**Hand-over after visit: survey drone for a rental fleet**

The customer rents survey equipment to building, mining and mapping crews. They want an electric six-rotor drone that carries a camera or scanner and packs down for the road. Crews change weekly, handle it roughly and lose anything loose. We expect 400 a year.

What they need:

- Payload 10 kg, hung below on four M4 screws on a 60 mm square. Room for a device 150 × 150 mm and 200 mm tall, clear of the ground.
- Device supply 12 V, 2 A, with a trigger line, on a five-pole M12 plug.
- 13.5 kg with battery, without payload.
- One hour's hover without payload, at 1,050 W. Their chargers serve 44.4 V packs.
- Packed, it stands on a 1,200 × 1,000 mm pallet, no taller than 700 mm.
- Made ready and packed by hand: no tools, no loose pieces, 2,000 times.
- Battery changed in the field by hand, without opening the electronics to the weather.
- Survives a level touchdown at 1.5 m/s with full payload.
- Light rain, site dust, −10 to +40 °C.
- Centimetre positioning, and a heading that holds near steel structures.
- Their depot changes blades, motors and landing gear with hand tools. Damage should show at the return inspection.

Cost: they compare us with machines at about €14,000, so factory cost must stay under €6,000 with battery, without camera. They would rather have a cheap, repairable airframe than the lightest one.

We have the usual shop for this trade: assembly and bonding rooms, machining, sheet work, printing and test benches. Suppliers cover composites, castings, forgings, extrusions, plastics, rubber, stampings, springs, circuit boards, wiring, coatings and catalogue parts.

The designer's answer:

**What the aircraft has to bear**

The target is 13.5 kg, but the cost aim pushes me towards metal (decision 1), which I estimate at 15.5 kg. I size everything for 25.5 kg with payload, or 250 N.

- Loaded hover: 250 / 6 = 42 N a rotor. Peak: 76 N a rotor, 456 N in all, 1.8 times the weight.
- Touchdown at 1.5 m/s: ½ × 25.5 × 1.5² = 29 J. I estimate 1,090 N a leg, still to be tested. That is 4 × 1,090 / 25.5 = 171 m/s², so a 10 kg payload loads each of four mounts with about 430 N.

**Metal or laminate**

1. Carbon laminate would be lighter for the same stiffness. Under a €6,000 cost I choose 7075 aluminium for the tubes and plates. It also dents where laminate can delaminate unseen, which suits a return inspection. The price is mass and flight time.

**Getting six rotors onto a pallet**

2. Rotors stand 750 mm from the centre with 690 mm propellers. The closest neighbours are 736 mm apart, which leaves 46 mm between discs.
3. Six straight arms hinged just outside the body, at about 200 mm radius, would be 550 mm long. Folded down from hinges 472 mm above the floor they would strike it. Three stubs, each ending in a fork with two branches, put the hinge 367 mm from the motor. Folded, the motors hang 63 mm clear of the floor. The body also needs three arm openings, not six.
4. Plug-in arms would be loose pieces with connectors to wear. Each branch hinges on a 5 mm hardened pin in bronze bushes, 8 mm below its axis. Thrust closes the two faces above the pin: 76 N × 367 mm = 28 N·m, about 1.1 kN at the top edge, 25 mm above the pin. The lock therefore carries no thrust. A screwed sleeve holds the joint against drooping. Landing shocks must still be worked out for sleeve and tubes, with the pod's mass at the 219 m/s² of an empty landing. It backs off 36 mm and stays on the branch.
5. Each blade turns on its own pivot and is held by a disc spring, so it stays where it is put: 180 N·mm of grip against 58 from its weight.

**Carrying thrust into a thin frame**

6. The branch is a 28 × 0.8 tube. At the knuckle's mouth, 76 N × 319 mm / 452 mm³ = 54 MPa.
7. The stub is 32 × 1.2. At its root block, 2 × 76 N × 501 mm / 862 mm³ = 88 MPa.
8. The root block has two flanges 78 mm apart, screwed to both centre plates. They turn the bending into 1.1 kN up at the outer flange and 1.0 kN down at the inner. Two 1.52 mm plates, 44 mm apart, with six webs between them, act as one box. A single plate would have to take this in bending.

**Thrust from a 44.4 V pack**

9. Direct-drive outrunners avoid gear wear. The propeller gives 76 N for 2.8 N·m at 3,400 rpm. Loaded hover needs 42 / 76 × 2.8 = 1.5 N·m against 1.8 rated.
10. At 100 rpm/V, 2.8 N·m takes 2.8 / 0.0955 = 29 A before motor losses, too close to the controllers' 30 A phase limit, which must rise towards their 40 A rating, while the supply current stays limited to the 30 A of its outlets and fuses. 3,400 rpm uses 34 of the 44.4 V.
11. Two 6900 bearings carry each shaft. The 76 N of thrust is small beside their static rating of over 1 kN.
12. Blades are moulded in glass-filled nylon: 4,800 a year suit a mould, and rental crews will break them. They flex more than laminate.

**A battery that strangers change**

13. A pack on top would mean opening the sealed cover at each change. Mine slides out at the tail, under the frame, after two latches are turned. A printed mouth leads it in and closes the gap between shell and frame. Windows in the lower plate still join the bay to the distribution board, so that board must be coated.
14. Twelve cells in two stacks hold 44.4 V × 26 Ah = 1,154 Wh. A heater film serves cold starts. The socket's contacts float 1 mm, so they carry no pack load.

**Landing and payload**

15. Four 16 × 1 legs, splayed 21°, are the springs. Separate dampers would add wearing pieces. A 160 mm liner doubles each leg's upper end, where bending is greatest. The skids stand 540 mm apart.
16. The payload plate hangs on four rubber mounts, rated at 450 N each in shock against the 430 N above.

**Wiring, sensors and weather**

17. Two 8 AWG leads a pole feed a distribution board between the plates. Plus lugs take M5 and minus M4, so a minus lug won't pass a plus screw.
18. A 14 AWG pair and a signal lead run inside the arm to each controller, in its motor pod. A loose coil in the branch gives slack for the fold.
19. Two positioning antennas on the front forks, 736 mm apart, give heading without relying on the compass.
20. A foam gasket seals the cover, the arms have seals, the side shells drain, and the boards must be coated.

**Making it at 400 a year**

- Laser-cut, most then drilled: centre plates, webs, bulkheads, payload plate, socket bracket, hub caps (7075); latches and antenna ring (6061); belly plate (ABS). Holes into plate edges need thickness, hence 6.35 mm for webs and bulkheads.
- Cut and bent: battery tray (5052).
- Sawn: stubs, branches, legs, liners and skids (7075); braces (6061); bay rails (acetal).
- Turned, some then milled: root blocks, spigots, knuckles, sleeves, stops, motor bases and bells (6061); leg sockets (7075); shafts and cover studs (stainless 303). Hubs are milled (7075).
- Die-cast A380, then bored: motor mounts and fork halves, 2,400 of each a year. One fork half serves top and bottom, so one die does both.
- Moulded with draft: cover, band, shells, pod covers, battery case and lid (PC-ABS); compass cap (ASA); tees and blades (glass-filled nylon); skid boots (EPDM); front arm seals (foam).
- Printed: bay mouth (PA12). Etched and soldered: distribution and carrier boards (FR4).
- Bought: motor windings and magnets, controllers, cells, autopilot, radios, antennas, connectors, bearings, springs and fasteners.

**Assembly and service**

1. Build the motors. Pin spigots to knuckles, bond in the branch tubes, add sleeves, stops and pods.
2. Lay stub, branches and leads between two fork halves; bond and screw them. Fit seal and root block.
3. Screw webs and distribution board to the lower plate, set in the three arms, close with the upper plate.
4. Add bulkheads, bay mouth, carrier board with autopilot, tray, socket and landing gear.
5. Fit band, shells, cover, belly and payload plate; then propellers and battery.

A motor comes off after its pod cover and controller. The top cover needs three screws and a 15 mm slide forward.

**Check against the brief**

- Payload 10 kg: to be tested; thrust is 1.8 times the loaded weight. Four M4 threads on a 60 mm square: met.
- Device room: met; 342 mm from plate to floor leaves 142 mm under a 200 mm device, and its 150 mm square fits the 222 × 178 mm between the mounts' washers.
- Device supply: to be tested; the five-pole M12 socket is rated 4 A and has the trigger line.
- 13.5 kg: missed, estimated 15.5 kg. I keep 13.5 kg as the rating to work back to. At 25.5 kg loaded, operators held to 25 kg must carry less. Tubes and plates weigh about 2 kg in all, so laminate of the same size saves at most 2 × (1 − 1.6 / 2.8) = 0.9 kg, and less where plates tapped in their edges would need inserts. To the buyer: is 15.5 kg acceptable, or at best 14.6 kg in laminate, which can hide damage, at a price still to be worked out? The changes below add a little to either.
- One hour at 1,050 W: missed. I estimate 1,400 W, and 1,154 / 1,400 gives 49 minutes. With 10 kg, at an estimated 66 A, the pack is flat in 24 minutes. The hour needs the full 2 kg off: 1,400 × (13.5 / 15.5)^1.5 = 1,138 W, or 61 minutes, still above 1,050 W. Laminate gives at best 1,400 × (14.6 / 15.5)^1.5 = 1,280 W, or 54 minutes. All these times run the pack flat, so crews must land sooner. Would the buyer take 54 on those terms, or 49?
- 44.4 V: met; two 22.2 V stacks in series.
- Packed size: met, about 1,030 × 895 × 591 mm within 1,200 × 1,000 × 700. Only their own weight holds the folded branches down, so each must get a catch for the road.
- By hand, nothing loose: met if the device stays on; its four screws need a key. 2,000 cycles: to be tested.
- Battery change: met by hand. Keeping the weather out: missed, as the open bay reaches the distribution board and, through the upper plate's windows, the autopilot's board, both still uncoated in the model. The bay must become a closed tunnel, sealed round the socket and drained through the belly; how the pack then sheds its heat has to be tested.
- Touchdown at 1.5 m/s: to be tested. The margin is slim; I expect the legs to yield near 1.65 m/s. The payload plate, its mounts and the battery tray have only about 10% in hand or less, and an empty landing, which stops harder at 171 × √(25.5 / 15.5) = 219 m/s², overloads the tray. These three must outlast the legs: by the usual aircraft factor, mounts for 1.5 × 430 = 645 N, a plate thick enough to match, and a thicker tray for 1.5 × 219, or about 330 m/s², at some mass.
- Rain, dust and temperature: missed for rain and dust while the bay is open; all to be tested once it is closed.
- Positioning and heading: to be tested.
- Depot repairs: met for blades, motors and landing gear. Blades go on in matched pairs; whether the rotor then needs rebalancing has to be tested. Skid, tees and legs are bonded, so a side is changed whole, once its side shell is off. A damaged stub or fork means lifting the upper plate and changing the arm.
- Visible damage: to be tested; tubes show dents, but bonded joints are hidden. A line of brittle lacquer across each outer joint must crack when the bond gives. The arms' root joints lie inside the body, and at the knuckles the opening sleeve would rub the line off, so for these the inspector must feel for play at the motor. Both need testing too.
- Cost: not costed. Parts, labour and battery must be priced against the €6,000 before release. Metal tube and plate, the shared fork half, six like branches and moulded blades serve it.

The model that follows still lacks these changes. I won't release it until the bay is closed, the boards are coated, the controllers' phase limit is raised, the folded branches have their catches, the payload plate, mounts and battery tray are stronger, and the landing shocks on sleeves and tubes and the cost are worked out.

design.py (build123d, millimetres) builds the pieces and their assembly, and ends with product, the parts list, where each made piece names the folder of its shop programs. Its other words: bodies: what moves as one, the first standing still; joins: how the copies of a body hold; joints: a tree, each at 0 in the pose drawn; stops: copies that meet at the end of a range; followers: pushed along until they touch; cables: drawn only; order: each copy with the way it comes from, and how far; show: about six seconds of the product at work; carries: the load of its use; yearly: how many are made in a year; spec: the ratings, loads, sizes and flows of such a product; drives: what moves each axis; tools: tool points with their payload; balances: it walks, flies, swims or balances. Part 1 of 4:

FILE: design.py
"""Six-rotor survey aircraft with three forked, folding arms. The nose points to +x."""

import functools
import math
from collections import namedtuple

from build123d import *


# ---------------------------------------------------------------- layout
WHEELBASE, ARM_Z, FORK_R, SPREAD = 1500, 480, 425, 60
STUB_BEARINGS = (60, 180, 300)
BRANCH = math.sqrt((WHEELBASE / 2) ** 2 - (FORK_R * math.sin(math.radians(SPREAD))) ** 2) - FORK_R * math.cos(math.radians(SPREAD))
BLADE_LINES = (107, 172, 53, 124, 177, 73)

STUB_D, STUB_WALL, STUB_FROM = 32, 1.2, 55
TUBE_D, TUBE_WALL = 28, 0.8
LEG_D, LEG_WALL, SKID_D, SKID_WALL, BRACE_D = 16, 1, 14, 1, 10
LINER_D, LINER_WALL, LINER_L = 13.8, 1.1, 160  # it doubles the upper leg, which then bears a touchdown at 1.5 m/s with full load

# ---------------------------------------------------------------- fits
M3_CLEAR, CLINCH_HOLE, TAPPING_PILOT, PRESS, LEAD_IN, BOND_GAP, BOND_PLAY = 3.4, 4.2, 2.3, 0.02, 0.5, 0.4, 0.1

# ---------------------------------------------------------------- centre frame
PLATE, FRAME_GAP = 1.52, 44
FLOOR_Z, DECK_Z = ARM_Z - FRAME_GAP / 2, ARM_Z + FRAME_GAP / 2 + PLATE  # top faces of the two plates
KEEL_Z = FLOOR_Z - PLATE
BLOCK_AT, BLOCK_W, BLOCK_FLANGE, BLOCK_SLEEVE_D, BLOCK_SHOULDER, BLOCK_SCREW = (62, 140), 36, 9, 34.5, 1.5, 13.5
BLOCK_PIN_D, BLOCK_PIN_L, BLOCK_PIN_PROUD = 4, 10, 2
WEB_T, WEB_POST, WEB_STRUT, WEB_FOOT, INNER_WEB_AT = 6.35, 8, 6, 23.5, 60
PLATE_SIDE = [(100, 112), (52, 142), (0, 106)]
FLOOR_EDGE = [(170, 0), (170, 12), (194, 16), (194, 54), (170, 63), (126, 63), (120, 97), *PLATE_SIDE, (-140, 98), (-149, 30), (-149, 0)]
DECK_EDGE = [(168, 0), (168, 99), *PLATE_SIDE, (-158, 98), (-158, 76), (-149, 30), (-149, 0)]
FLOOR_WINDOWS = [[(72, 0), (72, 30), (92, 39), (152, 39), (152, 0)], [(40, 0), (40, 18), (0, 40), (-40, 18), (-40, 0)], [(-14, 56), (14, 98), (-111, 89), (-111, 34), (-56, 34)],
                 [(36, 70), (62, 56), (98, 58), (98, 76), (76, 104), (52, 118), (28, 94)], [(-74, 0), (-74, 22), (-126, 22), (-126, 0)]]
DECK_WINDOWS = [[(68, 0), (68, 38), (90, 54), (156, 44), (156, 0)], [(32, 0), (32, 18), (14, 32), (-14, 32), (-32, 18), (-32, 0)], [(-43, 48), (-16, 56), (14, 98), (-43, 94)],
                [(-59, 42), (-59, 93), (-99, 90), (-99, 46)], [(-73, 0), (-73, 28), (-89, 28), (-89, 0)], [(-103, 0), (-103, 28), (-127, 22), (-127, 0)],
                [(-114, 38), (-130, 38), (-124, 74), (-114, 74)], [(125, 60), (146, 58), (146, 90), (125, 94)], [(34, 70), (60, 56), (82, 64), (82, 96), (52, 118), (26, 94)]]
WINDOW_R = 4
BULKHEAD_X, BULKHEAD_T, BULKHEAD_BOLT_Y = (110, -130), 6.35, 86
BAR_Z, BAY_Z, BAY_TOP, BAY_HALF, POST_Y, EAR_Y = 356, 366, 448, 81, 92, 120
LOBE_HALF, LOBE_FROM, LOBE_TO, LOBE_R, SIDE_WINDOW = 10, 112, 406, 12, [(88, 377), (115, 377), (106, 404), (101, 426), (88, 426)]
SHELL_SCREWS = ((BULKHEAD_X[0], 420), (BULKHEAD_X[1], 420), (BULKHEAD_X[1], 514))
NOSE_POST, BAND_POST, BAND_TAB, COVER_BOSS = (160, 56), (-150, 85), (186, 45), (160, 86)
COVER_POSTS, COVER_POST_H, BAND_POST_H = [(-96, y) for y in (-37, 0, 37)], 75, 50
STUD_NECK, STUD_HEAD, STUD_THREAD, STUD_PLAY, STUD_MOUTH, COVER_SLIDE = (5, 2), (10, 2.8), 6.5, 0.3, 10, 15  # the cover's nose slides aft into two slots in the deck
BOSS_Z = DECK_Z - PLATE + STUD_NECK[1]
BELLY_T, BELLY_SCREW_Y = 1.5, 55
BELLY_EDGE = [(152, 0), (149, 66), (122, 86), (-240, 86)]
PAYLOAD_T, PAYLOAD_Y, PAYLOAD_PITCH, PAYLOAD_RING, PAYLOAD_ARM = 6.35, 98, 60, 13, (16, 7)
ISOLATOR_D, ISOLATOR_NECK, ISOLATOR_H = 20, 12, 8
PAYLOAD_X, PAYLOAD_Z = sum(BULKHEAD_X) / 2, BAR_Z - ISOLATOR_H - PAYLOAD_T
PAYLOAD_SOCKET, PAYLOAD_THREAD = (134, 40), 12

# ---------------------------------------------------------------- battery
TRAY_T, TRAY_R, TRAY_HALF, TRAY_LIP, TRAY_TAB_H, TRAY_TAB_HALF, TRAY_TAB_SCREW = 1.21, 1.3, 78.2, 14, 14, 28, 9
CASE_L, CASE_W, CASE_H, CASE_WALL, RUNNER_H, RUNNER_Y, RUNNER_RAMP = 290, 155, 72.5, 2, 2.2, 67, 12
BAY_X, BAY_FLOOR = BULKHEAD_X[1] - BULKHEAD_T / 2, BAY_Z + TRAY_T
CASE_X, CASE_Z = BAY_X + 1, BAY_FLOOR + RUNNER_H
STACK, STACK_X, STACK_CELLS, HEATER_T, PAD, PAD_Y = (250, 72, 61.2), 5.5, 6, 0.4, (220, 15), 60
SWELL_ROOM = CASE_H - CASE_WALL - STACK[2]  # soft strips fill it; the cells may grow by 9%
HANDLE_L, HANDLE_W, HANDLE_WEB, HANDLE_BAR, KEY_Z = 48, 100, 2.6, (12, 16), 34
END_PAD, END_PAD_Y, END_GAP, VENT_Z, PACK_VENT_D = (3.4, 60, 56), 38, 2.4, 15, 12
BARRIER_X, BARRIER_T, BARRIER_TOP, RIB_YS, RIB_T, RIB_TOP = STACK_X + STACK[0] + END_GAP, 2.5, 66, (19.5, 45.5), 2.1, 60  # a ribbed wall stops the cells short of the board
MANAGER_X, MANAGER_W, TERMINAL_Z, CELL_TERMINALS, PLUG_TERMINALS = 272, 147, 50, (58, 12, -12, -58), (7, -7)
PLUG_Z, PLUG_W, PLUG_H, PLUG_FLANGE, PLUG_GAP, SOCKET_FLOAT, SOCKET_L, SOCKET_SCREW_Y = 32, 36, 14, 2, 0.8, 1, 16, 21
SOCKET_X, BRACKET_T, BRACKET_POST, BRACKET_BAR, BRACKET_FOOT = CASE_X + CASE_L + PLUG_FLANGE + PLUG_GAP + SOCKET_L, 6.35, 8, 4, 4.5
TRAY_TAB_X = SOCKET_X - TRAY_T
LATCH_Y, LATCH_Z, LATCH_R, LATCH_WING, LATCH_W, LATCH_T, LATCH_SHOULDER, LATCH_RAMP = 26, 361, 17, 12, 12, 3.42, 5, 0.8
LATCH_SPRING, LATCH_DISCS = (10, 5.2), 5  # DIN 2093 C 10 disc springs in series hold each latch down on its ball plunger
LATCH_LEAN, LATCH_STOP_AT, LATCH_STOP_D = 20, 4, 3  # shut, each latch leans past centre on its stop pin
LATCH_TURN = 90 + LATCH_LEAN
DETENT_R, DETENT_D, PLUNGER_D, PLUNGER_L, PLUNGER_BALL, PLUNGER_STROKE = 8, 2.4, 4, 11, 3, 0.9
KEEPER_H, KEEPER_W, KEEPER_RAMP = 2, 7, 3  # two ramped pads on the pack's rear wall, on which the latches bear
RAIL_W, RAIL_H, RAIL_Y, RAIL_TO, RAIL_SCREWS = 7, 12, 72, 28, (-119, 22)
BUMPER_D, BUMPER_H, BUMPER_SQUEEZE, WEDGE_Y, WEDGE_W, WEDGE_RAMP, LID_TAIL = 6, 3, 0.3, 30, 4, 8, 8
MOUTH_WALL, MOUTH_RAMP, MOUTH_HALF, MOUTH_LINTEL, MOUTH_BOSS = 1.6, 25, (76.9, 78.7), 14, (6.4, 8.5)
MOUTH_SCREWS = [(side * y, z) for y, z in ((74, 361.5), (86, 432), (44, 452)) for side in (1, -1)]
APRON_L, APRON_Y, APRON_RAMP = 52, 62, (14, 5)

# ---------------------------------------------------------------- boards and avionics
BOARD_T, BOARD_R, VOLTS = 1.6, 3, 44.4
POWER_X, POWER_SIZE, POWER_HOLES, POWER_LIFT = 124, (88, 104), (39, 47), 6
POWER_Z = FLOOR_Z + POWER_LIFT
OUTLET_PITCH, OUTLET_AT, OUTLET_L = 14.5, -30, 24
OUTLETS_Y = [OUTLET_PITCH * k for k in (1.5, 2.5, 0.5, -0.5, -2.5, -1.5)]
XT30, XT30_ANCHORS = (5, 1.9), (5, 11, 1)  # pitch and hole of its pins; reach, pitch and hole of its anchors
INLET_AT, PLUS_YS, MINUS_YS, PLUS_THREAD, MINUS_THREAD = 26, (8, -6), (-22, -36), 5, 4  # a minus lug doesn't pass a plus screw, so the leads can't be swapped
REDCUBE, REDCUBE_PINS, LUG_T, LUG_L, LUG_BARREL, SUPPLY_D = (10, 7), (4.435, 1.85), 1.6, 22, 8.5, 6.4  # the terminal's side and height; pitch and hole of its nine pins
CARRIER_SIZE, CARRIER_HOLES, DAMPER_H, PILOT_HOLES = (92, 92), (39, 39), 12, (15, 15)
DAMPER_THREAD = 4
CARRIER_Z = DECK_Z + DAMPER_H
SIGNAL_SPOTS = [(10, 26), (0, 26), (-10, 26), (-10, -26), (0, -26), (10, -26)]
FEED_X, FEED_YS, PAYLOAD_HEADER, CARRIER_EDGE = 104, (12, -12), (137, 47), CARRIER_SIZE[0] / 2 - 2
CARRIER_PORTS = {"Positioning receiver": (-12, CARRIER_EDGE), "Data radio": (-12, -CARRIER_EDGE), "Control receiver": (20, -CARRIER_EDGE), "Compass": (-CARRIER_EDGE, 18), "Camera": (20, CARRIER_EDGE),
                 "Battery": (CARRIER_EDGE, 27), "Status lamp": (-CARRIER_EDGE, -24)}
UNITS = {"Positioning receiver": ((-79, 72), (68, 52, 13)), "Data radio": ((-79, -70), (63, 39, 14.5)), "Control receiver": ((104, -68), (40, 22, 10))}
UNIT_SCREW_IN = 6

# ---------------------------------------------------------------- body skin
# One row for each ring from keel to crown: nose (x, z), front corner, hip, cheek, flank, rear corner (x, y, z), tail (x, z), and how sharply the skin turns there
HULL = [
    ((140, 351), (134, 62, 351), (85, 76, 351), (15, 78, 351), (-60, 76, 351), (-150, 66, 351), (-154, 351), 0),  # the keel
    ((197, 364), (183, 104, 364), (95, 144, 361), (15, 143, 360), (-60, 124, 362), (-186, 104, 368), (-191, 368), 0),
    ((223, 398), (206, 124, 398), (95, 165, 390), (15, 165, 386), (-60, 148, 394), (-216, 139, 444), (-220, 444), 0.25),
    ((232, 426), (215, 135, 426), (95, 171, 422), (15, 169, 420), (-60, 130, 458), (-180, 122, 486), (-186, 486), 0),
    ((229, 448), (212, 133, 448), (95, 167, 470), (10, 162, 490), (-60, 151, 514), (-228, 138, 530), (-233, 530), 0.25),
    ((222, 474), (205, 127, 474), (95, 151, 516), (10, 141, 535), (-60, 126, 546), (-203, 109, 554), (-208, 554), 0.3),
    ((211, 530), (190, 102, 524), (95, 110, 550), (10, 103, 559), (-60, 90, 565), (-178, 78, 571), (-184, 571), 0),
    ((158, 568), (140, 64, 564), (70, 66, 579), (5, 66, 584), (-60, 62, 586), (-150, 56, 585), (-156, 585), 0),
    ((20, 587), (16, 14, 587), (-10, 16, 587), (-40, 16, 587), (-65, 16, 587), (-96, 14, 587), (-100, 587), 0),
]
SHELL_WALL, COVER_WALL, BAND_PROUD, BAND_DEEP, SEAM, GASKET_T, TAB_T = 2.1, 2.2, 0.5, 2.7, 0.3, 1, 2.5
BAND_REAR_Z, BAND_NOSE_Z = DECK_Z + BAND_POST_H + TAB_T, 465
BAND_TOP = [(-140, BAND_REAR_Z), (-70, 552), (40, 540), (112, 524), (140, BAND_NOSE_Z)]  # side view: poles of the band's upper edge
BAND_FOOT = [(-200, 546), (-100, 536), (0, 526), (36, 510), (40, 424)]  # and of its lower edge
BAND_CHIN = [(64, 424), (116, 445), (260, 452)]
ARCH_HALF, ARCH_TOP, SEAL_FROM, SEAL_BORE = 22, 22, 150, 28
CAP_X, CAP_D, CAP_Z, CAP_BORE, DISC_T = -165, 56, 587, 46, 2
STATUS_X, STATUS_LENS = -50, (14, 36)
SERVICE_LOOP_R = 18  # the leads of lamp and compass are coiled, so that they are plugged with the cover lifted clear
DRAIN, DRAIN_D, SEAL_WASHER_T = (-18, 168, 380), 5, 0.5
TAIL_WINDOW_Z, TAIL_HOLE_D, TAIL_SEAL, LEG_NOTCH = (453.5, 452), 38, (38, 30, 28), (29, 384, 399)

# ---------------------------------------------------------------- fork and fold; stations along a branch, from the fork's centre
FORK_FACE, FORK_CORNER, FORK_H, FORK_WALL, FORK_EDGE_R, FORK_KEY, FORK_SCREW_SIDE = 46, 21, 21, 1.8, 6, 33, 21
SADDLE_D, SADDLE_FROM, SADDLE_W, SADDLE_LAND, FORK_LUG = STUB_D + BOND_PLAY, 13, 16, 4, 6.4
RODS, SWIVEL = ((17, 90), (13, 130)), 15
SMA_D, SMA_PITCH, SMA_HEX, SMA_HOLE, SMA_PROUD, SMA_NUT = 6.35, 25.4 / 36, 8, 6.5, 8, 2  # SMA bulkhead jack, 1/4-36 UNS
ANTENNA_BOSS, JACK_WALL, JACK_FERRULE = 6, 3, (-11, -8.5)
JOINT_D, SLEEVE_D, SLEEVE_FROM, SLEEVE_TO, SLEEVE_PITCH, SLEEVE_TURNS, THREAD_SPARE = 34, 40, 48, 102, 2, 18, 4
FLUTES, FLUTE_D, FLUTE_DEEP, FLUTE_L = 8, 12.7, 1.4, 42
FOLD_AT, PIN_DROP, PIN_D, PIN_L, EYE_R, EYE_FILLET, EYE_RAMP = 74, 8, 5, 24, 6, 3.3, 10
TONGUE_W, BUSH_D, BUSH_FLANGE_D, BUSH_FLANGE, LUG_GAP, NOTCH_DEEP, NOTCH_TOP, SLOT_DEEP = 10, 7, 10, 1, 12.1, 8.3, 9.2, 8.7
COIL_FROM, COIL_TURNS, COIL_PITCH = 160, 2, 54  # the leads' slack for the fold
WAY_D, WAY_MOUTH, WAY_Z, SPIGOT_BORE, SPIGOT_FLOOR, RING_AT, RING_GROOVE = 13, 15, 6.5, 28.6, 61, 50.5, (31.6, 2)
THREAD_FROM, KNUCKLE_BORE_FROM, NECK_D, NECK_TO, NECK_PIN = 87, 86, 31.6, 122, 111
STOP_AT, STOP_D, STOP_L, STOP_SKIRT_D = SLEEVE_TO + SLEEVE_PITCH * SLEEVE_TURNS, 35, 2, 29.7

# ---------------------------------------------------------------- motor mount; z from the branch's axis, x from the motor's
POD_D, POD_TOP, POD_BOTTOM, POD_BORE, POD_DECK = 75, 18, -17, 71.4, 2
SOCKET_D, SOCKET_BORE, SOCKET_END, SOCKET_STOP, SOCKET_WAY = 32, TUBE_D + 0.1, -96, -42, 23.5
KEY_SCREWS, KEY_RIB_W = (-84, -64), 7
CLAMP_X, CLAMP_Z, CLAMP_EAR, CLAMP_GAP, CLAMP_SLIT_TO = -87, -19.8, 5, 1.8, -68
COVER_H, COVER_SCREW_R, LAMP_D, LAMP_AT, VENT_D = 8, 31, 12, 19, 6
LAMP_LOOP_X, LAMP_LOOP_Z = 12, (-5, -13)  # the lamp's leads double back under the controller, so that they are plugged with the pod open
ESC, ESC_TOP, ESC_SCREW_Y, ESC_PLATE, ESC_LAND, ESC_SOCKET = (30, 62, 12.5), 13, 23, 3.5, (26, 17.5), 6
PHASE_X, PHASE_YS, PHASE_D, PHASE_LOOP_Z = 27, (-5, 0, 5), 2.6, -17.5
PHASE_PLUG, PHASE_PLUG_X, PHASE_SLOT, PHASE_NOTCH, GROMMET_LIP = (7.5, 17, 9), 8, (8.5, 19, 2), (10.5, 22, 3.3), 0.7  # the slot passes the motor's plug

# ---------------------------------------------------------------- motor
MOTOR_D, MOTOR_PCD, PILOT_D, SHAFT_D = 84, 36, 26, 10
BEARING_D, BEARING_W, BEARING_Z, BALL_D = 22, 6, (16, 33), 3.2
BASE_FLANGE_D, BASE_FLANGE_Z, BASE_BOSS_D, BASE_BOSS_Z, TOWER_D, TOWER_STEP_D, TOWER_TOP = 64, 19.6, 43, 24, 28, 30.5, 38.5
STATOR_D, STATOR_Z, SLOTS, POLES = 74.2, (24.5, 36.5), 36, 40
WINDING_HEAD = 2
RING_D, RING_Z, MAGNET_BORE = 82, (23, 37.5), 75
BELL_SKIRT_Z, BELL_ROOF, BELL_EDGE_Z, BELL_BOSS_D, BELL_TOP = 21, 39.5, 41, 30, 48.2
SHAFT_HEAD, CLIP_GROOVE, SHAFT_HOLLOW = (13, 2), (7, 0.95), (5, 30)

# ---------------------------------------------------------------- propeller
PROP_D, PIVOT_R, PROP_PCD, HUB_ARM, HUB_END_D, PEDESTAL_D, CAP_T = 690, 28.5, 21, 2.5, 21, 30, 2.66
HUB_SCREW_HOLE, HUB_SCREW_WELL = 3.2, 6
ROOT_D, ROOT_T, WASHER_T, SHOULDER_D, SHOULDER_L = 20, 5.3, 0.5, 5, 12
SPRING_D, SPRING_T, SPRING_FITTED = 15, 0.4, 0.6  # a disc spring grips each root with 175 N, for 180 N mm against the 58 of the blade's weight
HUB_TOP = HUB_ARM + ROOT_T + 2 * WASHER_T + SPRING_FITTED
BLADE_Z = BELL_TOP + HUB_ARM + WASHER_T + ROOT_T / 2
# radius, leading edge, trailing edge, thickness, pitch angle, rise of the leading edge, camber; a pair gives about 76 N for 2.8 N m at 3400 rpm
BLADE = [(PIVOT_R, 8.5, -8.5, 4.4, 0, 0, 0), (42, 11, -11, 4.4, 2, 0.3, 0), (58, 12.5, -20, 4.3, 11, 2, 1.2), (80, 16, -38, 4, 18, 4.8, 2.6), (106, 18, -49, 3.7, 18, 6, 3.4),
         (135, 18, -45, 3.4, 16.5, 6, 3.4), (166, 18, -36, 3.1, 15, 5.5, 3.1), (202, 17.5, -29, 2.7, 13.5, 5, 2.8), (246, 17, -22, 2.4, 11.5, 3.5, 2.4), (288, 16, -17, 2.1, 10.5, 2, 2),
         (324, 15, -14, 2, 9.5, 0.5, 1.6), (PROP_D / 2, 14, -14, 1.8, 9, -6, 1.3)]
BLADE_LAND = 0.6  # the least edge that the mould fills
BLADE_SWING = (-110.5, 115.4)  # from one side of the hub's pedestal to the other

# ---------------------------------------------------------------- landing gear; stations along a leg, from the skid's axis
SKID_Y, BOOT_D, SPLAY, SKID_L, BOOT_L, BOOT_END = 270, 22, 21, 440, 80, 5
BOOT_END_D, BOOT_WIDEST = 18, -40
SKID_Z = BOOT_D / 2
LEG_FROM, LEG_REACH, BRACE_AT, BRACE_SPACER = 11, 357, 237, (6, 4.3, 15)
TEE_L, TEE_D, TEE_POST_D, TEE_H, TEE_PIN = 40, 18, 21.5, 44, 30
LEG_SOCKET_D, LEG_SOCKET_FLOOR, LEG_SOCKET_BORE, LEG_SOCKET_EARS, LEG_SOCKET_FLATS, LEG_BOLTS, LEG_PIN = 21, 6, 28, 41, 14.5, (8, 34), 20


# ================================================================ features that many pieces share
UP, DOWN, FORE, AFT, LEFT, RIGHT = (0, 0, 1), (0, 0, -1), (1, 0, 0), (-1, 0, 0), (0, 1, 0), (0, -1, 0)
PITCHES = {3: 0.5, 4: 0.7, 5: 0.8, SMA_D: SMA_PITCH, 12: 1}
Bore = namedtuple("Bore", "at along d depth tap thread sink ream", defaults=(0, 0, 0, False))


def tapped(at, along, size, thread, depth=None):
    return Bore(at, along, round(size - PITCHES[size], 1), depth or thread + 3 * PITCHES[size], size, thread)


def drill(bores):
    """Drilled, tapped and countersunk holes in the piece that is being built."""
    for b in bores:
        mouth = Plane(b.at, z_dir=b.along)
        add([Solid.make_cylinder(b.d / 2, b.depth, mouth), Solid.make_cone(b.d / 2, 0, 0.3 * b.d, mouth.offset(b.depth))], mode=Mode.SUBTRACT)
        if b.tap:
            add(Solid.make_cylinder(b.tap / 2, b.thread, mouth), mode=Mode.SUBTRACT)
        if b.sink:
            add(Solid.make_cone(b.sink / 2, 0, b.sink / 2, mouth), mode=Mode.SUBTRACT)


def polar(r, angle):
    return r * math.cos(math.radians(angle)), r * math.sin(math.radians(angle))


def ring_of(r, count, first=0):
    return [polar(r, first + 360 * k / count) for k in range(count)]


def corners(x, y, about=(0, 0)):
    return [(about[0] + i * x, about[1] + j * y) for i in (1, -1) for j in (1, -1)]


def pair(spot):
    return [(spot[0], spot[1]), (spot[0], -spot[1])]


def both_sides(half):
    """The whole outline from its half at y >= 0."""
    return [(x, y) for x, y in half if y] + [(x, -y) for x, y in half[::-1] if y]


def outline(points, r=0, on=Plane.XY):
    with BuildSketch(on) as face:
        Polygon(*points, align=None)
        if r:
            fillet(face.vertices(), r)
    return face.sketch


def blended(points, r):
    """An outline with round corners; (x, y, radius) has a radius of its own."""
    with BuildSketch() as face:
        Polygon(*(p[:2] for p in points), align=None)
        for x, y, *own in points:
            fillet(face.vertices().sort_by_distance((x, y, 0))[0], own[0] if own else r)
    return face.sketch


def discs(spots, d, on=Plane.XY):
    with BuildSketch(on) as face:
        with Locations(*spots):
            Circle(d / 2)
    return face.sketch


def panel(length, width, r=0, at=(0, 0), on=Plane.XY):
    return outline([(at[0] + i * length / 2, at[1] + j * width / 2) for i, j in ((-1, -1), (1, -1), (1, 1), (-1, 1))], r, on)


def level(z):
    return Plane.XY.offset(z)


def lathe(profile, axis=Axis.Z, mode=Mode.ADD):
    """Revolves a profile of (diameter, station) about Z or X."""
    revolve(outline([(d / 2, s) if axis == Axis.Z else (s, d / 2) for d, s in profile], on=Plane.XZ), axis, mode=mode)


def cone(at, along, d, length, draft=1.0):
    """A round boss or core pin that narrows along its way."""
    return Solid.make_cone(d / 2, d / 2 - length * math.tan(math.radians(draft)), length, Plane(at, z_dir=along))


def round_piece(profile):
    with BuildPart() as piece:
        lathe(profile)
    return piece.part


def sleeve_of(outside, bore, length, z=0):
    return round_piece([(bore, z), (outside, z), (outside, z + length), (bore, z + length)])


def race_of(outside, bore, length):
    """A ring with all four edges broken."""
    c = 0.3
    return round_piece([(bore, c), (bore + 2 * c, 0), (outside - 2 * c, 0), (outside, c), (outside, length - c), (outside - 2 * c, length), (bore + 2 * c, length), (bore, length - c)])


def flat_piece(face, thickness, bores=()):
    with BuildPart() as piece:
        extrude(face, thickness, dir=UP)
        drill(bores)
    return piece.part


def tube_of(d, wall, start, end, bores=()):
    with BuildPart() as tube:
        lathe([(d - 2 * wall, start), (d, start), (d, end), (d - 2 * wall, end)], Axis.X)
        drill(bores)
    return tube.part


# ================================================================ standard parts
def hexagon(across_flats, z):
    return outline(ring_of(across_flats / math.sqrt(3), 6), on=level(z))


def screw_of(d, length, head, key, top):
    with BuildPart() as screw:
        lathe([(0, -length), (0.77 * d, -length), (d, -length + 0.12 * d), *head, (0, top)])
        extrude(hexagon(key, top), 0.45 * d, dir=DOWN, mode=Mode.SUBTRACT)
    return screw.part


def make_cap_screw(d, length):
    head, key = {3: (5.5, 2.5), 4: (7, 3)}[d]
    return screw_of(d, length, [(d, 0), (head, 0), (head, 0.9 * d), (0.9 * head, d)], key, d)


def make_button_screw(d, length):
    head, key = 1.9 * d, {3: 2, 4: 2.5, 5: 3}[d]
    return screw_of(d, length, [(d, 0), (head, 0), (head, 0.08 * d), (0.9 * head, 0.22 * d), (0.7 * head, 0.42 * d), (0.4 * head, 0.55 * d)], key, 0.55 * d)


def make_countersunk_screw(d, length):
    return screw_of(d, length, [(d, -0.62 * d), (2.24 * d, 0)], 2, 0)


def make_tapping_screw(length):
    return round_piece([(0, -length), (0.6, -length), (2.9, 2.3 - length), (2.9, 0), (5.5, 0), (5.5, 1.4), (3.6, 2.4), (0, 2.4)])


def make_shoulder_screw(shoulder, thread):
    return screw_of(4, shoulder + thread, [(4, -shoulder), (SHOULDER_D - 0.03, -shoulder), (SHOULDER_D - 0.03, 0), (9, 0), (9, 3.4), (8, 4)], 3, 4)


def make_locknut(d):
    flats, body, height = {4: (7, 3.2, 5), 5: (8, 4.7, 6.2)}[d]
    with BuildPart() as nut:
        extrude(hexagon(flats, 0), body)
        lathe([(0, body), (0.94 * flats, body), (0.8 * flats, height), (0, height)])
        extrude(discs([(0, 0)], d), height, mode=Mode.SUBTRACT)
    return nut.part


def make_disc_spring():  # as fitted
    bore, rise = SHOULDER_D + 0.2, SPRING_FITTED - SPRING_T
    return round_piece([(bore, rise), (SPRING_D - 1.6, 0), (SPRING_D, 0), (SPRING_D, SPRING_T), (bore + 1.6, SPRING_FITTED), (bore, SPRING_FITTED)])


def make_pin(d, length):
    return round_piece([(0, 0), (0.8 * d, 0), (d, 0.1 * d), (d, length - 0.1 * d), (0.8 * d, length), (0, length)])


def make_post(length):
    with BuildPart() as post:
        extrude(hexagon(5.5, 0), length)
        extrude(discs([(0, 0)], 3), 10, mode=Mode.SUBTRACT)
        extrude(discs([(0, 0)], 3, level(length)), -10, mode=Mode.SUBTRACT)
    return post.part


def make_clinch_nut():
    return round_piece([(3, -0.9), (4.2, -0.9), (4.2, 0), (6.3, 0), (6.3, 1.5), (3, 1.5)])


def make_o_ring():
    with BuildPart() as ring:
        Torus((31 + 1.5) / 2, 1.5 / 2)
    return ring.part


def make_e_clip():
    with BuildPart() as clip:
        lathe([(7, 0), (14, 0), (14, 0.9), (7, 0.9)])
        extrude(outline([(0, -2.9), (8, -2.9), (8, 2.9), (0, 2.9)]), 0.9, mode=Mode.SUBTRACT)
    return clip.part


# ================================================================ body skin
def sharpened(points, shares):
    """Adds a pole on each side of those that have a share, which tightens the curve there."""
    poles = []
    for k, (p, share) in enumerate(zip(points, shares)):
        poles += [p + (points[k - 1] - p) * share, p, p + (points[k + 1] - p) * share] if share else [p]
    return poles


def hull_poles(depth):
    """Columns of poles from keel to crown, for a skin that lies so deep under the outside."""
    rings = []
    for k, (nose, *side, tail, _) in enumerate(HULL):
        prow = 0.05 if k < 5 else 0.01  # the draft of the two side shells where they meet
        bow = Vector(nose[0] - prow * side[0][1] / 2, side[0][1] / 2, nose[1])
        rings.append(sharpened([Vector(nose[0], 0, nose[1]), bow, *map(Vector, side), Vector(tail[0], 0, tail[1])], (0, 0, 0.22, 0, 0, 0, 0.14, 0)))
    net = [sharpened(column, [row[-1] for row in HULL]) for column in zip(*rings)]
    heading = lambda before, p, after: (after - p).normalized() + (p - before).normalized()

    def outward(j, i):
        if i in (0, len(net[j]) - 1):
            return Vector(UP if i else DOWN)
        around = Vector(RIGHT if j else LEFT) if j in (0, len(net) - 1) else heading(*(column[i] for column in net[j - 1:j + 2]))
        return around.cross(heading(*net[j][i - 1:i + 2])).normalized()

    return [[p - outward(j, i) * depth for i, p in enumerate(column)] for j, column in enumerate(net)]


def on_spline(poles, s):
    poles = [poles[0] * 2 - poles[1], *poles, poles[-1] * 2 - poles[-2], poles[-1]]
    a, b, c, d = poles[int(s):int(s) + 4]
    t = s % 1
    return (a * (1 - t) ** 3 + b * (3 * t ** 3 - 6 * t * t + 4) + c * (-3 * t ** 3 + 3 * t * t + 3 * t + 1) + d * t ** 3) / 6


@functools.cache
def hull(depth=0, steps=3):
    """The whole body as one solid, lofted through rings."""
    net, rings = hull_poles(depth), []
    knots = [0] * 3 + list(range(len(net) - 2)) + [len(net) - 3] * 3
    for k in range((len(net[0]) - 1) * steps + 1):
        left = [on_spline(column, k / steps) for column in net]
        right = [Vector(p.X, -p.Y, p.Z) for p in left[::-1]]
        rings.append(Wire([Edge.make_bspline(half, knots, 3) for half in (left, right)]))
    return Solid.make_loft(rings)


def side_view(before, poles, after, lift, y):
    """All that lies under a seam, as an outline at y."""
    at = lambda points, dz=lift: [Vector(x, y, z + dz) for x, z in points]
    around = at([poles[-1], *after]) + at([(after[-1][0], 300), (before[0], 300)], 0) + at([before, poles[0]])
    return Wire([Edge.make_bezier(*at(poles)), *(Edge.make_line(a, b) for a, b in zip(around, around[1:]))])


def under_band_top(gap=0):
    slopes = [0, *(math.degrees(math.atan2(a[1] - b[1], b[0] - a[0])) for a, b in zip(BAND_TOP, BAND_TOP[2:]))]
    poles = [(x + u, z + v) for (x, z), (v, u) in zip(BAND_TOP, (polar(gap, slope) for slope in slopes))] + [(BAND_TOP[-1][0] + 0.6 * gap, BAND_NOSE_Z + gap)]
    return Solid.extrude(Face(side_view((-260, BAND_REAR_Z + gap), poles, [(260, BAND_NOSE_Z + gap)], 0, -220)), (0, 440, 0))


def under_band_foot(lift=0):
    """It rises one degree to each side, as draft for the side shells' rims."""
    return Solid.make_loft([side_view((-260, BAND_FOOT[0][1]), BAND_FOOT, BAND_CHIN, lift + abs(y) / 55 - 2, y) for y in (-220, -3, 3, 220)], ruled=True)


def arch(bearing, less=0, foot=-90, start=SEAL_FROM - 12):
    """The opening round a front stub, along the stub."""
    half, top = ARCH_HALF - less, ARCH_TOP - less
    with BuildSketch(Plane((*polar(start, bearing), ARM_Z), x_dir=polar(1, bearing + 90), z_dir=polar(1, bearing))) as face:
        with BuildLine():
            ThreePointArc((half, top - half + 1), (0, top), (-half, top - half + 1))
            Polyline((-half, top - half + 1), (-half + foot / 20, foot), (half - foot / 20, foot), (half, top - half + 1))
        make_face()
    return Solid.extrude(face.sketch.face(), (*polar(110, bearing), 0))


@functools.cache
def cover_outside():
    return hull().fuse(cone((CAP_X, 0, CAP_Z - 28), UP, CAP_D + 9, 26, 6))


@functools.cache
def cover_room():
    with BuildPart() as room:
        add([hull(COVER_WALL), cone((CAP_X, 0, CAP_Z - 28), UP, CAP_D + 4.4, 26 - COVER_WALL, 6)])
        add([cone((*spot, DECK_Z + COVER_POST_H), UP, 10, 12, -3) for spot in COVER_POSTS], mode=Mode.SUBTRACT)
        for spot in pair(COVER_BOSS):  # long bosses with a brass insert
            add(cone((*spot, BOSS_Z), UP, 8, 60, -0.5).cut(cone((*spot, BOSS_Z), UP, 4, 60, 0.5)), mode=Mode.SUBTRACT)
    return room.part


def cover_openings():
    seat = DECK_Z + COVER_POST_H + TAB_T
    wells = [cone((*spot, seat), UP, 6.6, 10, -3).fuse(cone((*spot, seat + 1), DOWN, 3.5, TAB_T + 2, 0.5)) for spot in COVER_POSTS]
    return [*wells, cone((CAP_X, 0, CAP_Z - 6), UP, CAP_BORE, 10, -1), lens_block(0, 10)]


def lens_block(play, height):
    with BuildPart() as block:
        extrude(panel(*(size - play for size in STATUS_LENS), 2 - play / 2, (STATUS_X, 0), level(CAP_Z - 6)), height, taper=-1)
    return block.part


def make_status_lamp():
    with BuildPart() as lamp:
        add(lens_block(BOND_PLAY, 6.2))
        chamfer(lamp.edges().group_by(Axis.Z)[-1], 0.4)
    return lamp.part


def make_top_cover():
    with BuildPart() as cover:
        add(cover_outside())
        add(under_band_top(GASKET_T), mode=Mode.SUBTRACT)
        add(cover_room(), mode=Mode.SUBTRACT)
        add(cover_openings(), mode=Mode.SUBTRACT)
    return cover.part


STUD_RELIEF = (2.3, 1.5)
STUD_OUTSIDE = [(2.4, STUD_THREAD), (3, STUD_THREAD - 0.3), (3, 0), (STUD_NECK[0], 0), (STUD_NECK[0], -STUD_NECK[1]), (STUD_NECK[0] + 2, -STUD_NECK[1]), (STUD_HEAD[0] + 2, -STUD_NECK[1] - 1.2)]


def make_cover_stud():  # its coned head draws the cover's nose down on the gasket
    foot = -STUD_NECK[1] - STUD_HEAD[1]
    with BuildPart() as stud:
        lathe([(0, STUD_THREAD), *STUD_OUTSIDE, (STUD_OUTSIDE[-1][0], foot), (0, foot)])
        extrude(hexagon(STUD_HEAD[0], foot), STUD_THREAD - foot, mode=Mode.INTERSECT)
        add(sleeve_of(4, *STUD_RELIEF), mode=Mode.SUBTRACT)
    return stud.part


def make_cover_gasket():
    with BuildPart() as gasket:
        add(hull())
        add(hull(COVER_WALL), mode=Mode.SUBTRACT)
        add(under_band_top(GASKET_T), mode=Mode.INTERSECT)
        add(under_band_top(), mode=Mode.SUBTRACT)
    return gasket.part


@functools.cache
def band_room():
    """Inside the band, less its four tabs."""
    with BuildPart() as room:
        add(hull(BAND_DEEP))
        for x, y in pair(BAND_TAB):
            extrude(panel(60, 16, 7, (x + 22, y), level(BAND_NOSE_Z + 1)), TAB_T + 1, dir=DOWN, mode=Mode.SUBTRACT)
            add(cone((x, y, FLOOR_Z), UP, 8, 6, -2), mode=Mode.SUBTRACT)
        for x, y in pair(BAND_POST):
            extrude(panel(16, 60, 7, (x, y + math.copysign(22, y)), level(BAND_REAR_Z + 1)), TAB_T + 1, dir=DOWN, mode=Mode.SUBTRACT)
        add([cone((*spot, FLOOR_Z - 1), UP, 3.6, 10, 0.6) for spot in pair(BAND_TAB)])
        add([cone((*spot, BAND_REAR_Z - 4), UP, 3.6, 6) for spot in pair(BAND_POST)])
    return room.part


def make_band():
    with BuildPart() as band:
        add(hull(-BAND_PROUD))
        add(band_room(), mode=Mode.SUBTRACT)
        add(under_band_top(), mode=Mode.INTERSECT)
        add(under_band_foot(), mode=Mode.SUBTRACT)
        add([arch(bearing) for bearing in STUB_BEARINGS[::2]], mode=Mode.SUBTRACT)
    return band.part


def left_half():
    return Solid.make_box(600, 250, 400, Plane((-300, SEAM / 2, 280)))


@functools.cache
def shell_room():
    return hull(SHELL_WALL).cut(*(cone((x, EAR_Y, z), LEFT, 10.4, 60, -1) for x, z in SHELL_SCREWS))


def shell_wells():
    """Screw wells and the notches for the legs, which are formed from outside."""
    wells = [cone((x, EAR_Y + TAB_T, z), LEFT, 6.6, 60, -1).fuse(cone((x, EAR_Y + TAB_T + 1, z), RIGHT, 3.5, TAB_T + 2)) for x, z in SHELL_SCREWS]
    with BuildPart() as notches:
        for x, top in zip(BULKHEAD_X, LEG_NOTCH[1:]):
            extrude(panel(LEG_NOTCH[0] - 1, top - 330, 8, (x, (top + 330) / 2), Plane.XZ.offset(-80)), -110, taper=-1)
    return [*wells, *notches.solids()]


def tail_window(less=0):
    """Half of it, seen from the front; its top falls to each side, as draft."""
    half, (ridge, eaves) = BELLY_EDGE[-1][1] - less, TAIL_WINDOW_Z
    return [(half, 340), (half, eaves - less), (0, ridge - less)]


def shell_openings():
    """The open belly, the battery's window and the way for the rear stub."""
    with BuildPart() as openings:
        extrude(outline([(BELLY_EDGE[0][0], -1), *BELLY_EDGE[1:], (BELLY_EDGE[-1][0], -1)], on=level(330)), 45, dir=UP)
        extrude(outline([(0, 340), *tail_window()], on=Plane.YZ.offset(-160)), 80, dir=AFT)
        add(cone((-170, 0, ARM_Z), AFT, TAIL_HOLE_D, 60, 0.01))
    return openings.part


def shell_bores(side):
    """The drain."""
    return [Bore((DRAIN[0], side * DRAIN[1], DRAIN[2]), (0, -side, 0), DRAIN_D, 28)]


@functools.cache
def make_left_shell():
    with BuildPart() as shell:
        add(hull())
        add(shell_room(), mode=Mode.SUBTRACT)
        add(left_half(), mode=Mode.INTERSECT)
        add(under_band_foot(-SEAM), mode=Mode.INTERSECT)
        add(shell_openings(), mode=Mode.SUBTRACT)
        add(shell_wells(), mode=Mode.SUBTRACT)
        drill(shell_bores(1))
    return shell.part


def make_right_shell():
    with BuildPart() as shell:
        mirror(make_left_shell(), Plane.XZ)
    return shell.part


def make_nose_gasket():  # as squeezed between the side shells
    with BuildPart() as gasket:
        add(hull(0.3) & Solid.make_box(100, SEAM, 200, Plane((BELLY_EDGE[0][0], -SEAM / 2, 300))))
        add(hull(SHELL_WALL), mode=Mode.SUBTRACT)
        add(under_band_foot(-SEAM), mode=Mode.INTERSECT)
    return gasket.part


def seal_block():
    """It is squeezed into the band's arch, and ends over the side shell's rim."""
    return (arch(STUB_BEARINGS[0], -0.6, -60, SEAL_FROM) & hull(1)) - under_band_foot()


@functools.cache
def make_left_seal():
    """Its bore is drawn free; the stub stretches it."""
    with BuildPart() as seal:
        add(seal_block())
        add(Solid.make_cylinder(SEAL_BORE / 2, 250, Plane((0, 0, ARM_Z), z_dir=polar(1, STUB_BEARINGS[0]))), mode=Mode.SUBTRACT)
    return seal.part


def make_right_seal():
    with BuildPart() as seal:
        mirror(make_left_seal(), Plane.XZ)
    return seal.part


def make_compass_cap():
    return round_piece([(CAP_BORE - 0.1, -5), (CAP_BORE + 0.04, -DISC_T), (CAP_D, -DISC_T), (CAP_D - 0.1, -1), (CAP_D - 2, 0), (0, 0), (0, -DISC_T), (CAP_BORE - 2.8, -DISC_T), (CAP_BORE - 2.6, -5)])


def make_compass():
    return round_piece([(0, -DISC_T), (38, -DISC_T), (38, -10), (34, -12), (0, -12)])


def belly_face():
    (nose, _), (bow_x, bow_y), (side_x, half) = BELLY_EDGE[:3]
    with BuildSketch() as face:
        add(outline([(nose - 0.5, 0), *both_sides([(bow_x - 0.5, bow_y - 0.5), (side_x, half - 0.5), (BAY_X, half - 0.5)])], 2))
        add(discs([spot for x in BULKHEAD_X for spot in pair((x, BELLY_SCREW_Y))], M3_CLEAR), mode=Mode.SUBTRACT)
        add(discs([PAYLOAD_SOCKET], PAYLOAD_THREAD + 0.4), mode=Mode.SUBTRACT)
        with Locations((60, 0)), GridLocations(10, 56, 6, 2):
            SlotOverall(36, 3.5, rotation=90, mode=Mode.SUBTRACT)
    return face.sketch


def make_belly_plate():
    return flat_piece(belly_face(), BELLY_T)


# ================================================================ centre frame
def on_stub(bearing, station, side=0):
    (x, y), (u, v) = polar(station, bearing), polar(side, bearing + 90)
    return x + u, y + v


BLOCK_SPOTS, PIN_SPOTS = [on_stub(b, s, side) for b in STUB_BEARINGS for s in BLOCK_AT for side in (-BLOCK_SCREW, BLOCK_SCREW)], [on_stub(b, BLOCK_AT[0]) for b in STUB_BEARINGS]
# Both ends of each left web: from the outer flanges to the bulkheads' bolts, and from the rear block to the front one
WEBS = {"front": (on_stub(STUB_BEARINGS[0], BLOCK_AT[1], -WEB_FOOT), (BULKHEAD_X[0], BULKHEAD_BOLT_Y)), "rear": (on_stub(STUB_BEARINGS[1], BLOCK_AT[1], -WEB_FOOT), (BULKHEAD_X[1], BULKHEAD_BOLT_Y)),
        "inner": (on_stub(STUB_BEARINGS[1], INNER_WEB_AT, -WEB_FOOT), on_stub(STUB_BEARINGS[0], INNER_WEB_AT, WEB_FOOT))}
WEB_SPOTS = [spot for end in (WEBS["front"][0], WEBS["rear"][0], *WEBS["inner"]) for spot in pair(end)]
BRACKET_SPOTS = pair((SOCKET_X + BRACKET_T / 2, SOCKET_SCREW_Y))
RAIL_SPOTS = [(x, side * RAIL_Y) for side in (1, -1) for x in RAIL_SCREWS]
BULKHEAD_SPOTS = [spot for x in BULKHEAD_X for spot in pair((x, BULKHEAD_BOLT_Y))]
POWER_SPOTS = corners(*POWER_HOLES, (POWER_X, 0))
UNIT_SPOTS = [(x + way * (size[0] / 2 - UNIT_SCREW_IN), y) for (x, y), size in UNITS.values() for way in (1, -1)]


def plate_face(edge, windows, holes):
    with BuildSketch() as face:
        add(outline(both_sides(edge), WINDOW_R))
        for window in windows:
            for points in [both_sides(window)] if window[0][1] == 0 else [window, [(x, -y) for x, y in window[::-1]]]:
                add(outline(points, WINDOW_R), mode=Mode.SUBTRACT)
        for spots, d in [(BLOCK_SPOTS + BULKHEAD_SPOTS, 4.3), (pair(NOSE_POST) + WEB_SPOTS, M3_CLEAR), *holes]:
            add(discs(spots, d), mode=Mode.SUBTRACT)
    return face.sketch


def floor_face():
    return plate_face(FLOOR_EDGE, FLOOR_WINDOWS, [(POWER_SPOTS + pair(BAND_TAB), CLINCH_HOLE), (RAIL_SPOTS + BRACKET_SPOTS, M3_CLEAR)])


def deck_face():
    nose, slot = DECK_EDGE[0][0], STUD_NECK[0] + STUD_PLAY
    with BuildSketch() as face:
        add(plate_face(DECK_EDGE, DECK_WINDOWS, [(COVER_POSTS + pair(BAND_POST) + UNIT_SPOTS + corners(*CARRIER_HOLES), M3_CLEAR), (POWER_SPOTS[:2], 6.5), (pair(COVER_BOSS), slot)]))
        for x, y in pair(COVER_BOSS):
            with Locations((0, y)):
                add(outline(both_sides([(nose, STUD_MOUTH / 2), (x + 3, slot / 2), (x, slot / 2)])), mode=Mode.SUBTRACT)
    return face.sketch


PLATE_BORES = [Bore((*spot, PLATE), DOWN, BLOCK_PIN_D + 0.1, PLATE + 1) for spot in PIN_SPOTS]


def make_lower_plate():
    return flat_piece(floor_face(), PLATE, PLATE_BORES)


def make_upper_plate():
    return flat_piece(deck_face(), PLATE, PLATE_BORES)


FLANGES = [(s - BLOCK_FLANGE / 2, s + BLOCK_FLANGE / 2) for s in BLOCK_AT]
BLOCK_FROM, BLOCK_TO = STUB_FROM - BLOCK_SHOULDER, FLANGES[1][1]
BLOCK_INSIDE = [(STUB_D + BOND_PLAY + 2 * LEAD_IN, BLOCK_TO), (STUB_D + BOND_PLAY, BLOCK_TO - LEAD_IN), (STUB_D + BOND_PLAY, STUB_FROM), (STUB_D - 2 * STUB_WALL, STUB_FROM), (STUB_D - 2 * STUB_WALL, BLOCK_FROM)]
BLOCK_BORES = [*(tapped((s, y, way * FRAME_GAP / 2), (0, 0, -way), 4, 7.6, 8.8) for way in (1, -1) for s in BLOCK_AT for y in (-BLOCK_SCREW, BLOCK_SCREW)),
               *(Bore((BLOCK_AT[0], 0, way * FRAME_GAP / 2), (0, 0, -way), BLOCK_PIN_D - PRESS, BLOCK_PIN_L, ream=True) for way in (1, -1))]


def make_root_block():
    """A sleeve that is bonded on the stub; its two flanges hand the arm's moment to the plates as push and pull."""
    with BuildPart() as block:
        lathe([(0, BLOCK_FROM), (BLOCK_SLEEVE_D, BLOCK_FROM), (BLOCK_SLEEVE_D, BLOCK_TO), (0, BLOCK_TO)], Axis.X)
        for start, _ in FLANGES:
            extrude(panel(BLOCK_W, FRAME_GAP, on=Plane.YZ.offset(start)), BLOCK_FLANGE)
        lathe([(0, BLOCK_TO), *BLOCK_INSIDE, (0, BLOCK_FROM)], Axis.X, Mode.SUBTRACT)
        drill(BLOCK_BORES)
    return block.part


def web_face(name):
    """Two posts and a strut; the plates are its chords."""
    span, top = math.dist(*WEBS[name]), FRAME_GAP / 2
    with BuildSketch() as face:
        add([panel(WEB_POST, FRAME_GAP, at=(x, 0)) for x in (0, span)])
        Polygon((0, -top), (span, top - WEB_STRUT), (span, top), (0, WEB_STRUT - top), align=None)
        fillet(face.vertices().filter_by(lambda v: abs(v.Y) < top - 0.1), 1.5)
    return face.sketch

def web_bores(name):
    """A bulkhead's bolt passes through the outer post; the other posts are screwed to both plates."""
    span, mouths = math.dist(*WEBS[name]), [(FRAME_GAP / 2, RIGHT), (-FRAME_GAP / 2, LEFT)]
    screwed = lambda x: [tapped((x, y, WEB_T / 2), way, 3, 7.5) for y, way in mouths]
    return screwed(0) + (screwed(span) if name == "inner" else [Bore((span, y, WEB_T / 2), way, 4.3, FRAME_GAP / 2 + 0.5) for y, way in mouths])


def make_front_web():
    return flat_piece(web_face("front"), WEB_T, web_bores("front"))


def make_rear_web():
    return flat_piece(web_face("rear"), WEB_T, web_bores("rear"))


def make_inner_web():
    return flat_piece(web_face("inner"), WEB_T, web_bores("inner"))


def on_leg(station, out=0):
    """(y, z) of a point by the left legs' axis."""
    (y, z), (u, v) = polar(station, 90 + SPLAY), polar(out, SPLAY)
    return SKID_Y + y + u, SKID_Z + z + v


def bulkhead_face(rear):
    """The frame round the battery, seen from the front; the rear one has horns for the side shells."""
    lobe = [(LOBE_FROM, BAR_Z, LOBE_R), on_leg(LEG_REACH, -LOBE_HALF), on_leg(LEG_REACH, LOBE_HALF), on_leg(LEG_REACH + LEG_SOCKET_EARS, LOBE_HALF), (EAR_Y, LOBE_TO, LOBE_R)]
    horn = [(EAR_Y, SHELL_SCREWS[2][1] + 6), (EAR_Y - 9.5, SHELL_SCREWS[2][1] + 6), (EAR_Y - 9.5, 434, 3)] if rear else [(EAR_Y, SHELL_SCREWS[0][1] + 6)]
    half = [*lobe, *horn, (POST_Y, KEEL_Z)]
    with BuildSketch() as face:
        add(blended(half + [(-y, *rest) for y, *rest in half[::-1]], 1))
        add(panel(2 * BAY_HALF, BAY_TOP - BAY_Z, 1.5, (0, (BAY_TOP + BAY_Z) / 2)), mode=Mode.SUBTRACT)
        for side in (1, -1):
            add(outline([(side * y, z) for y, z in SIDE_WINDOW][::side], WINDOW_R), mode=Mode.SUBTRACT)
    return face.sketch


def latch_stop(side):
    """(y, z) of the pin that a shut latch leans on."""
    (y, z), (u, v) = polar(LATCH_STOP_AT, 90 - LATCH_LEAN), polar((LATCH_W + LATCH_STOP_D) / 2, -LATCH_LEAN)
    return side * (LATCH_Y + y + u), LATCH_Z + z + v


def bulkhead_bores(rear):
    mid, bores = BULKHEAD_T / 2, []
    for side in (1, -1):
        bores += [tapped((side * BULKHEAD_BOLT_Y, KEEL_Z, mid), RIGHT, 4, 10), tapped((side * PAYLOAD_Y, BAR_Z, mid), LEFT, 4, 13),
                  Bore((side * BELLY_SCREW_Y, BAR_Z, mid), LEFT, M3_CLEAR, BAY_Z - BAR_Z + 1)]
        bores += [tapped((side * EAR_Y, z, mid), (-side, 0, 0), 3, 6.5, 7.5) for x, z in SHELL_SCREWS if x == BULKHEAD_X[rear]]
        bores += [Bore((side * y, z, BULKHEAD_T), DOWN, 4.1, BULKHEAD_T + 1) for y, z in (on_leg(LEG_REACH + s) for s in LEG_BOLTS)]
        bores += [tapped((side * LATCH_Y, LATCH_Z, 0), UP, 4, BULKHEAD_T + 1.5), Bore((*latch_stop(side), 0), UP, LATCH_STOP_D - PRESS, BULKHEAD_T + 1, ream=True),
                  Bore((side * (LATCH_Y - DETENT_R), LATCH_Z, 0), UP, PLUNGER_D - PRESS, BULKHEAD_T + 1, ream=True)] * rear
    return bores + [Bore((*spot, BULKHEAD_T), DOWN, M3_CLEAR, BULKHEAD_T + 1) for spot in MOUTH_SCREWS] * rear


def make_front_bulkhead():
    return flat_piece(bulkhead_face(False), BULKHEAD_T, bulkhead_bores(False))


def make_rear_bulkhead():
    return flat_piece(bulkhead_face(True), BULKHEAD_T, bulkhead_bores(True))


PAYLOAD_SPOTS = corners((BULKHEAD_X[0] - BULKHEAD_X[1]) / 2, PAYLOAD_Y)


def payload_face():
    """Four tapered arms, from a square ring to the isolators' eyes."""
    root, tip = (width / 2 for width in PAYLOAD_ARM)
    with BuildSketch() as face:
        for (x, y), eye in zip(corners(PAYLOAD_PITCH / 2, PAYLOAD_PITCH / 2), PAYLOAD_SPOTS):
            reach = math.dist((x, y), eye)
            with Locations(Location((x, y), math.degrees(math.atan2(eye[1] - y, eye[0] - x)))):
                Polygon((0, -root), (reach, -tip), (reach, tip), (0, root), align=None)
        add([discs(PAYLOAD_SPOTS, ISOLATOR_D + 1), discs(corners(PAYLOAD_PITCH / 2, PAYLOAD_PITCH / 2), 2 * root + 2)])
        Rectangle(PAYLOAD_PITCH + PAYLOAD_RING, PAYLOAD_PITCH + PAYLOAD_RING)
        RectangleRounded(PAYLOAD_PITCH - PAYLOAD_RING, PAYLOAD_PITCH - PAYLOAD_RING, 8, mode=Mode.SUBTRACT)
        add(discs(PAYLOAD_SPOTS, ISOLATOR_NECK), mode=Mode.SUBTRACT)
    return face.sketch


CAMERA_BORES = [tapped((*spot, 0), UP, 4, PAYLOAD_T + 1.5) for spot in corners(PAYLOAD_PITCH / 2, PAYLOAD_PITCH / 2)]  # the camera's four screws go in from below


def make_payload_plate():
    return flat_piece(payload_face(), PAYLOAD_T, CAMERA_BORES)


def make_isolator():  # rubber and steel sleeve as one body
    low, high = -ISOLATOR_H, PAYLOAD_T + ISOLATOR_H
    return round_piece([(4.2, low), (ISOLATOR_D - 4, low), (ISOLATOR_D, low + 3), (ISOLATOR_D, 0), (ISOLATOR_NECK, 0), (ISOLATOR_NECK, PAYLOAD_T),
                        (ISOLATOR_D, PAYLOAD_T), (ISOLATOR_D, high - 3), (ISOLATOR_D - 4, high), (4.2, high)])


def make_payload_socket():
    return round_piece([(0, -5), (11, -5), (11, -1.5), (15, -1.5), (15, 0), (PAYLOAD_THREAD, 0), (PAYLOAD_THREAD, 11), (0, 11)])


def make_panel_nut(d, flats, height):
    with BuildPart() as nut:
        extrude(hexagon(flats, 0), height)
        extrude(discs([(0, 0)], d), height, mode=Mode.SUBTRACT)
    return nut.part


# ================================================================ battery
TRAY_FRONT, SOCKET_YS, SOCKET_Z = TRAY_TAB_X - 6, (SOCKET_SCREW_Y, -SOCKET_SCREW_Y), CASE_Z + PLUG_Z
TRAY_WINDOWS = [((x, y), (104, 50)) for x in (-67, 47) for y in (-33, 33)] + [((140, y), (42, 50)) for y in (-33, 33)]
TRAY_NUTS = [spot for x in BULKHEAD_X for spot in pair((x, BELLY_SCREW_Y))]
TRAY_WINDOW_R = 8
TRAY_EARS = [panel(8, 11, 2, spot) for spot in pair((BAY_X, BELLY_SCREW_Y))]


def make_battery_tray():
    def bent(corner, way, reach, height, on):
        """A flange, seen along its bend."""
        with BuildSketch(on) as section:
            with BuildLine():
                FilletPolyline((reach, 0), (corner, 0), (corner, height), radius=TRAY_R + TRAY_T)
                FilletPolyline((corner - way * TRAY_T, height), (corner - way * TRAY_T, TRAY_T), (reach, TRAY_T), radius=TRAY_R)
                Line((corner, height), (corner - way * TRAY_T, height))
                Line((reach, 0), (reach, TRAY_T))
            make_face()
        return section.sketch

    with BuildPart() as tray:
        for side in (1, -1):
            extrude(bent(side * TRAY_HALF, side, 0, TRAY_LIP, Plane.YZ.offset(BAY_X)), TRAY_FRONT - BAY_X, dir=FORE)
        extrude(bent(TRAY_TAB_X + TRAY_T, 1, TRAY_FRONT - 1, TRAY_TAB_H, Plane.XZ), TRAY_TAB_HALF, both=True)
        for ear in TRAY_EARS:
            extrude(ear, TRAY_T)
        for at, size in TRAY_WINDOWS:
            extrude(panel(*size, TRAY_WINDOW_R, at), TRAY_T, mode=Mode.SUBTRACT)
        extrude(discs(TRAY_NUTS, CLINCH_HOLE), TRAY_T, mode=Mode.SUBTRACT)
        extrude(discs([(y, TRAY_TAB_SCREW) for y in SOCKET_YS], M3_CLEAR, Plane.YZ.offset(TRAY_TAB_X)), TRAY_T, mode=Mode.SUBTRACT)
    return tray.part


BRACKET_BORES = [bore for y in SOCKET_YS for bore in (tapped((y, KEEL_Z, BRACKET_T / 2), RIGHT, 3, 7.5), Bore((y, SOCKET_Z, 0), UP, M3_CLEAR, BRACKET_T + 1), tapped((y, BAY_Z + TRAY_TAB_SCREW, 0), UP, 3, BRACKET_T + 1.2))]


def bracket_face():
    """Two posts that carry the battery's socket between the lower plate and the tray."""
    foot = BAY_Z + BRACKET_FOOT
    with BuildSketch() as face:
        add([panel(BRACKET_POST, KEEL_Z - foot, at=(y, (KEEL_Z + foot) / 2)) for y in SOCKET_YS])
        add([panel(2 * SOCKET_SCREW_Y, BRACKET_BAR, at=(0, SOCKET_Z + way * (PLUG_H + BRACKET_BAR + 2) / 2)) for way in (1, -1)])
        fillet(face.vertices().filter_by(lambda v: foot + 1 < v.Y < KEEL_Z - 1), 3)
    return face.sketch


def make_socket_bracket():
    return flat_piece(bracket_face(), BRACKET_T, BRACKET_BORES)


RAIL_Z, RAIL_FROM, LID_Z = KEEL_Z - RAIL_H, BULKHEAD_X[1] + BULKHEAD_T / 2 + 0.3, CASE_Z + CASE_H
RAIL_BORES = [Bore((x, 0, RAIL_H), DOWN, TAPPING_PILOT, 9) for x in RAIL_SCREWS]
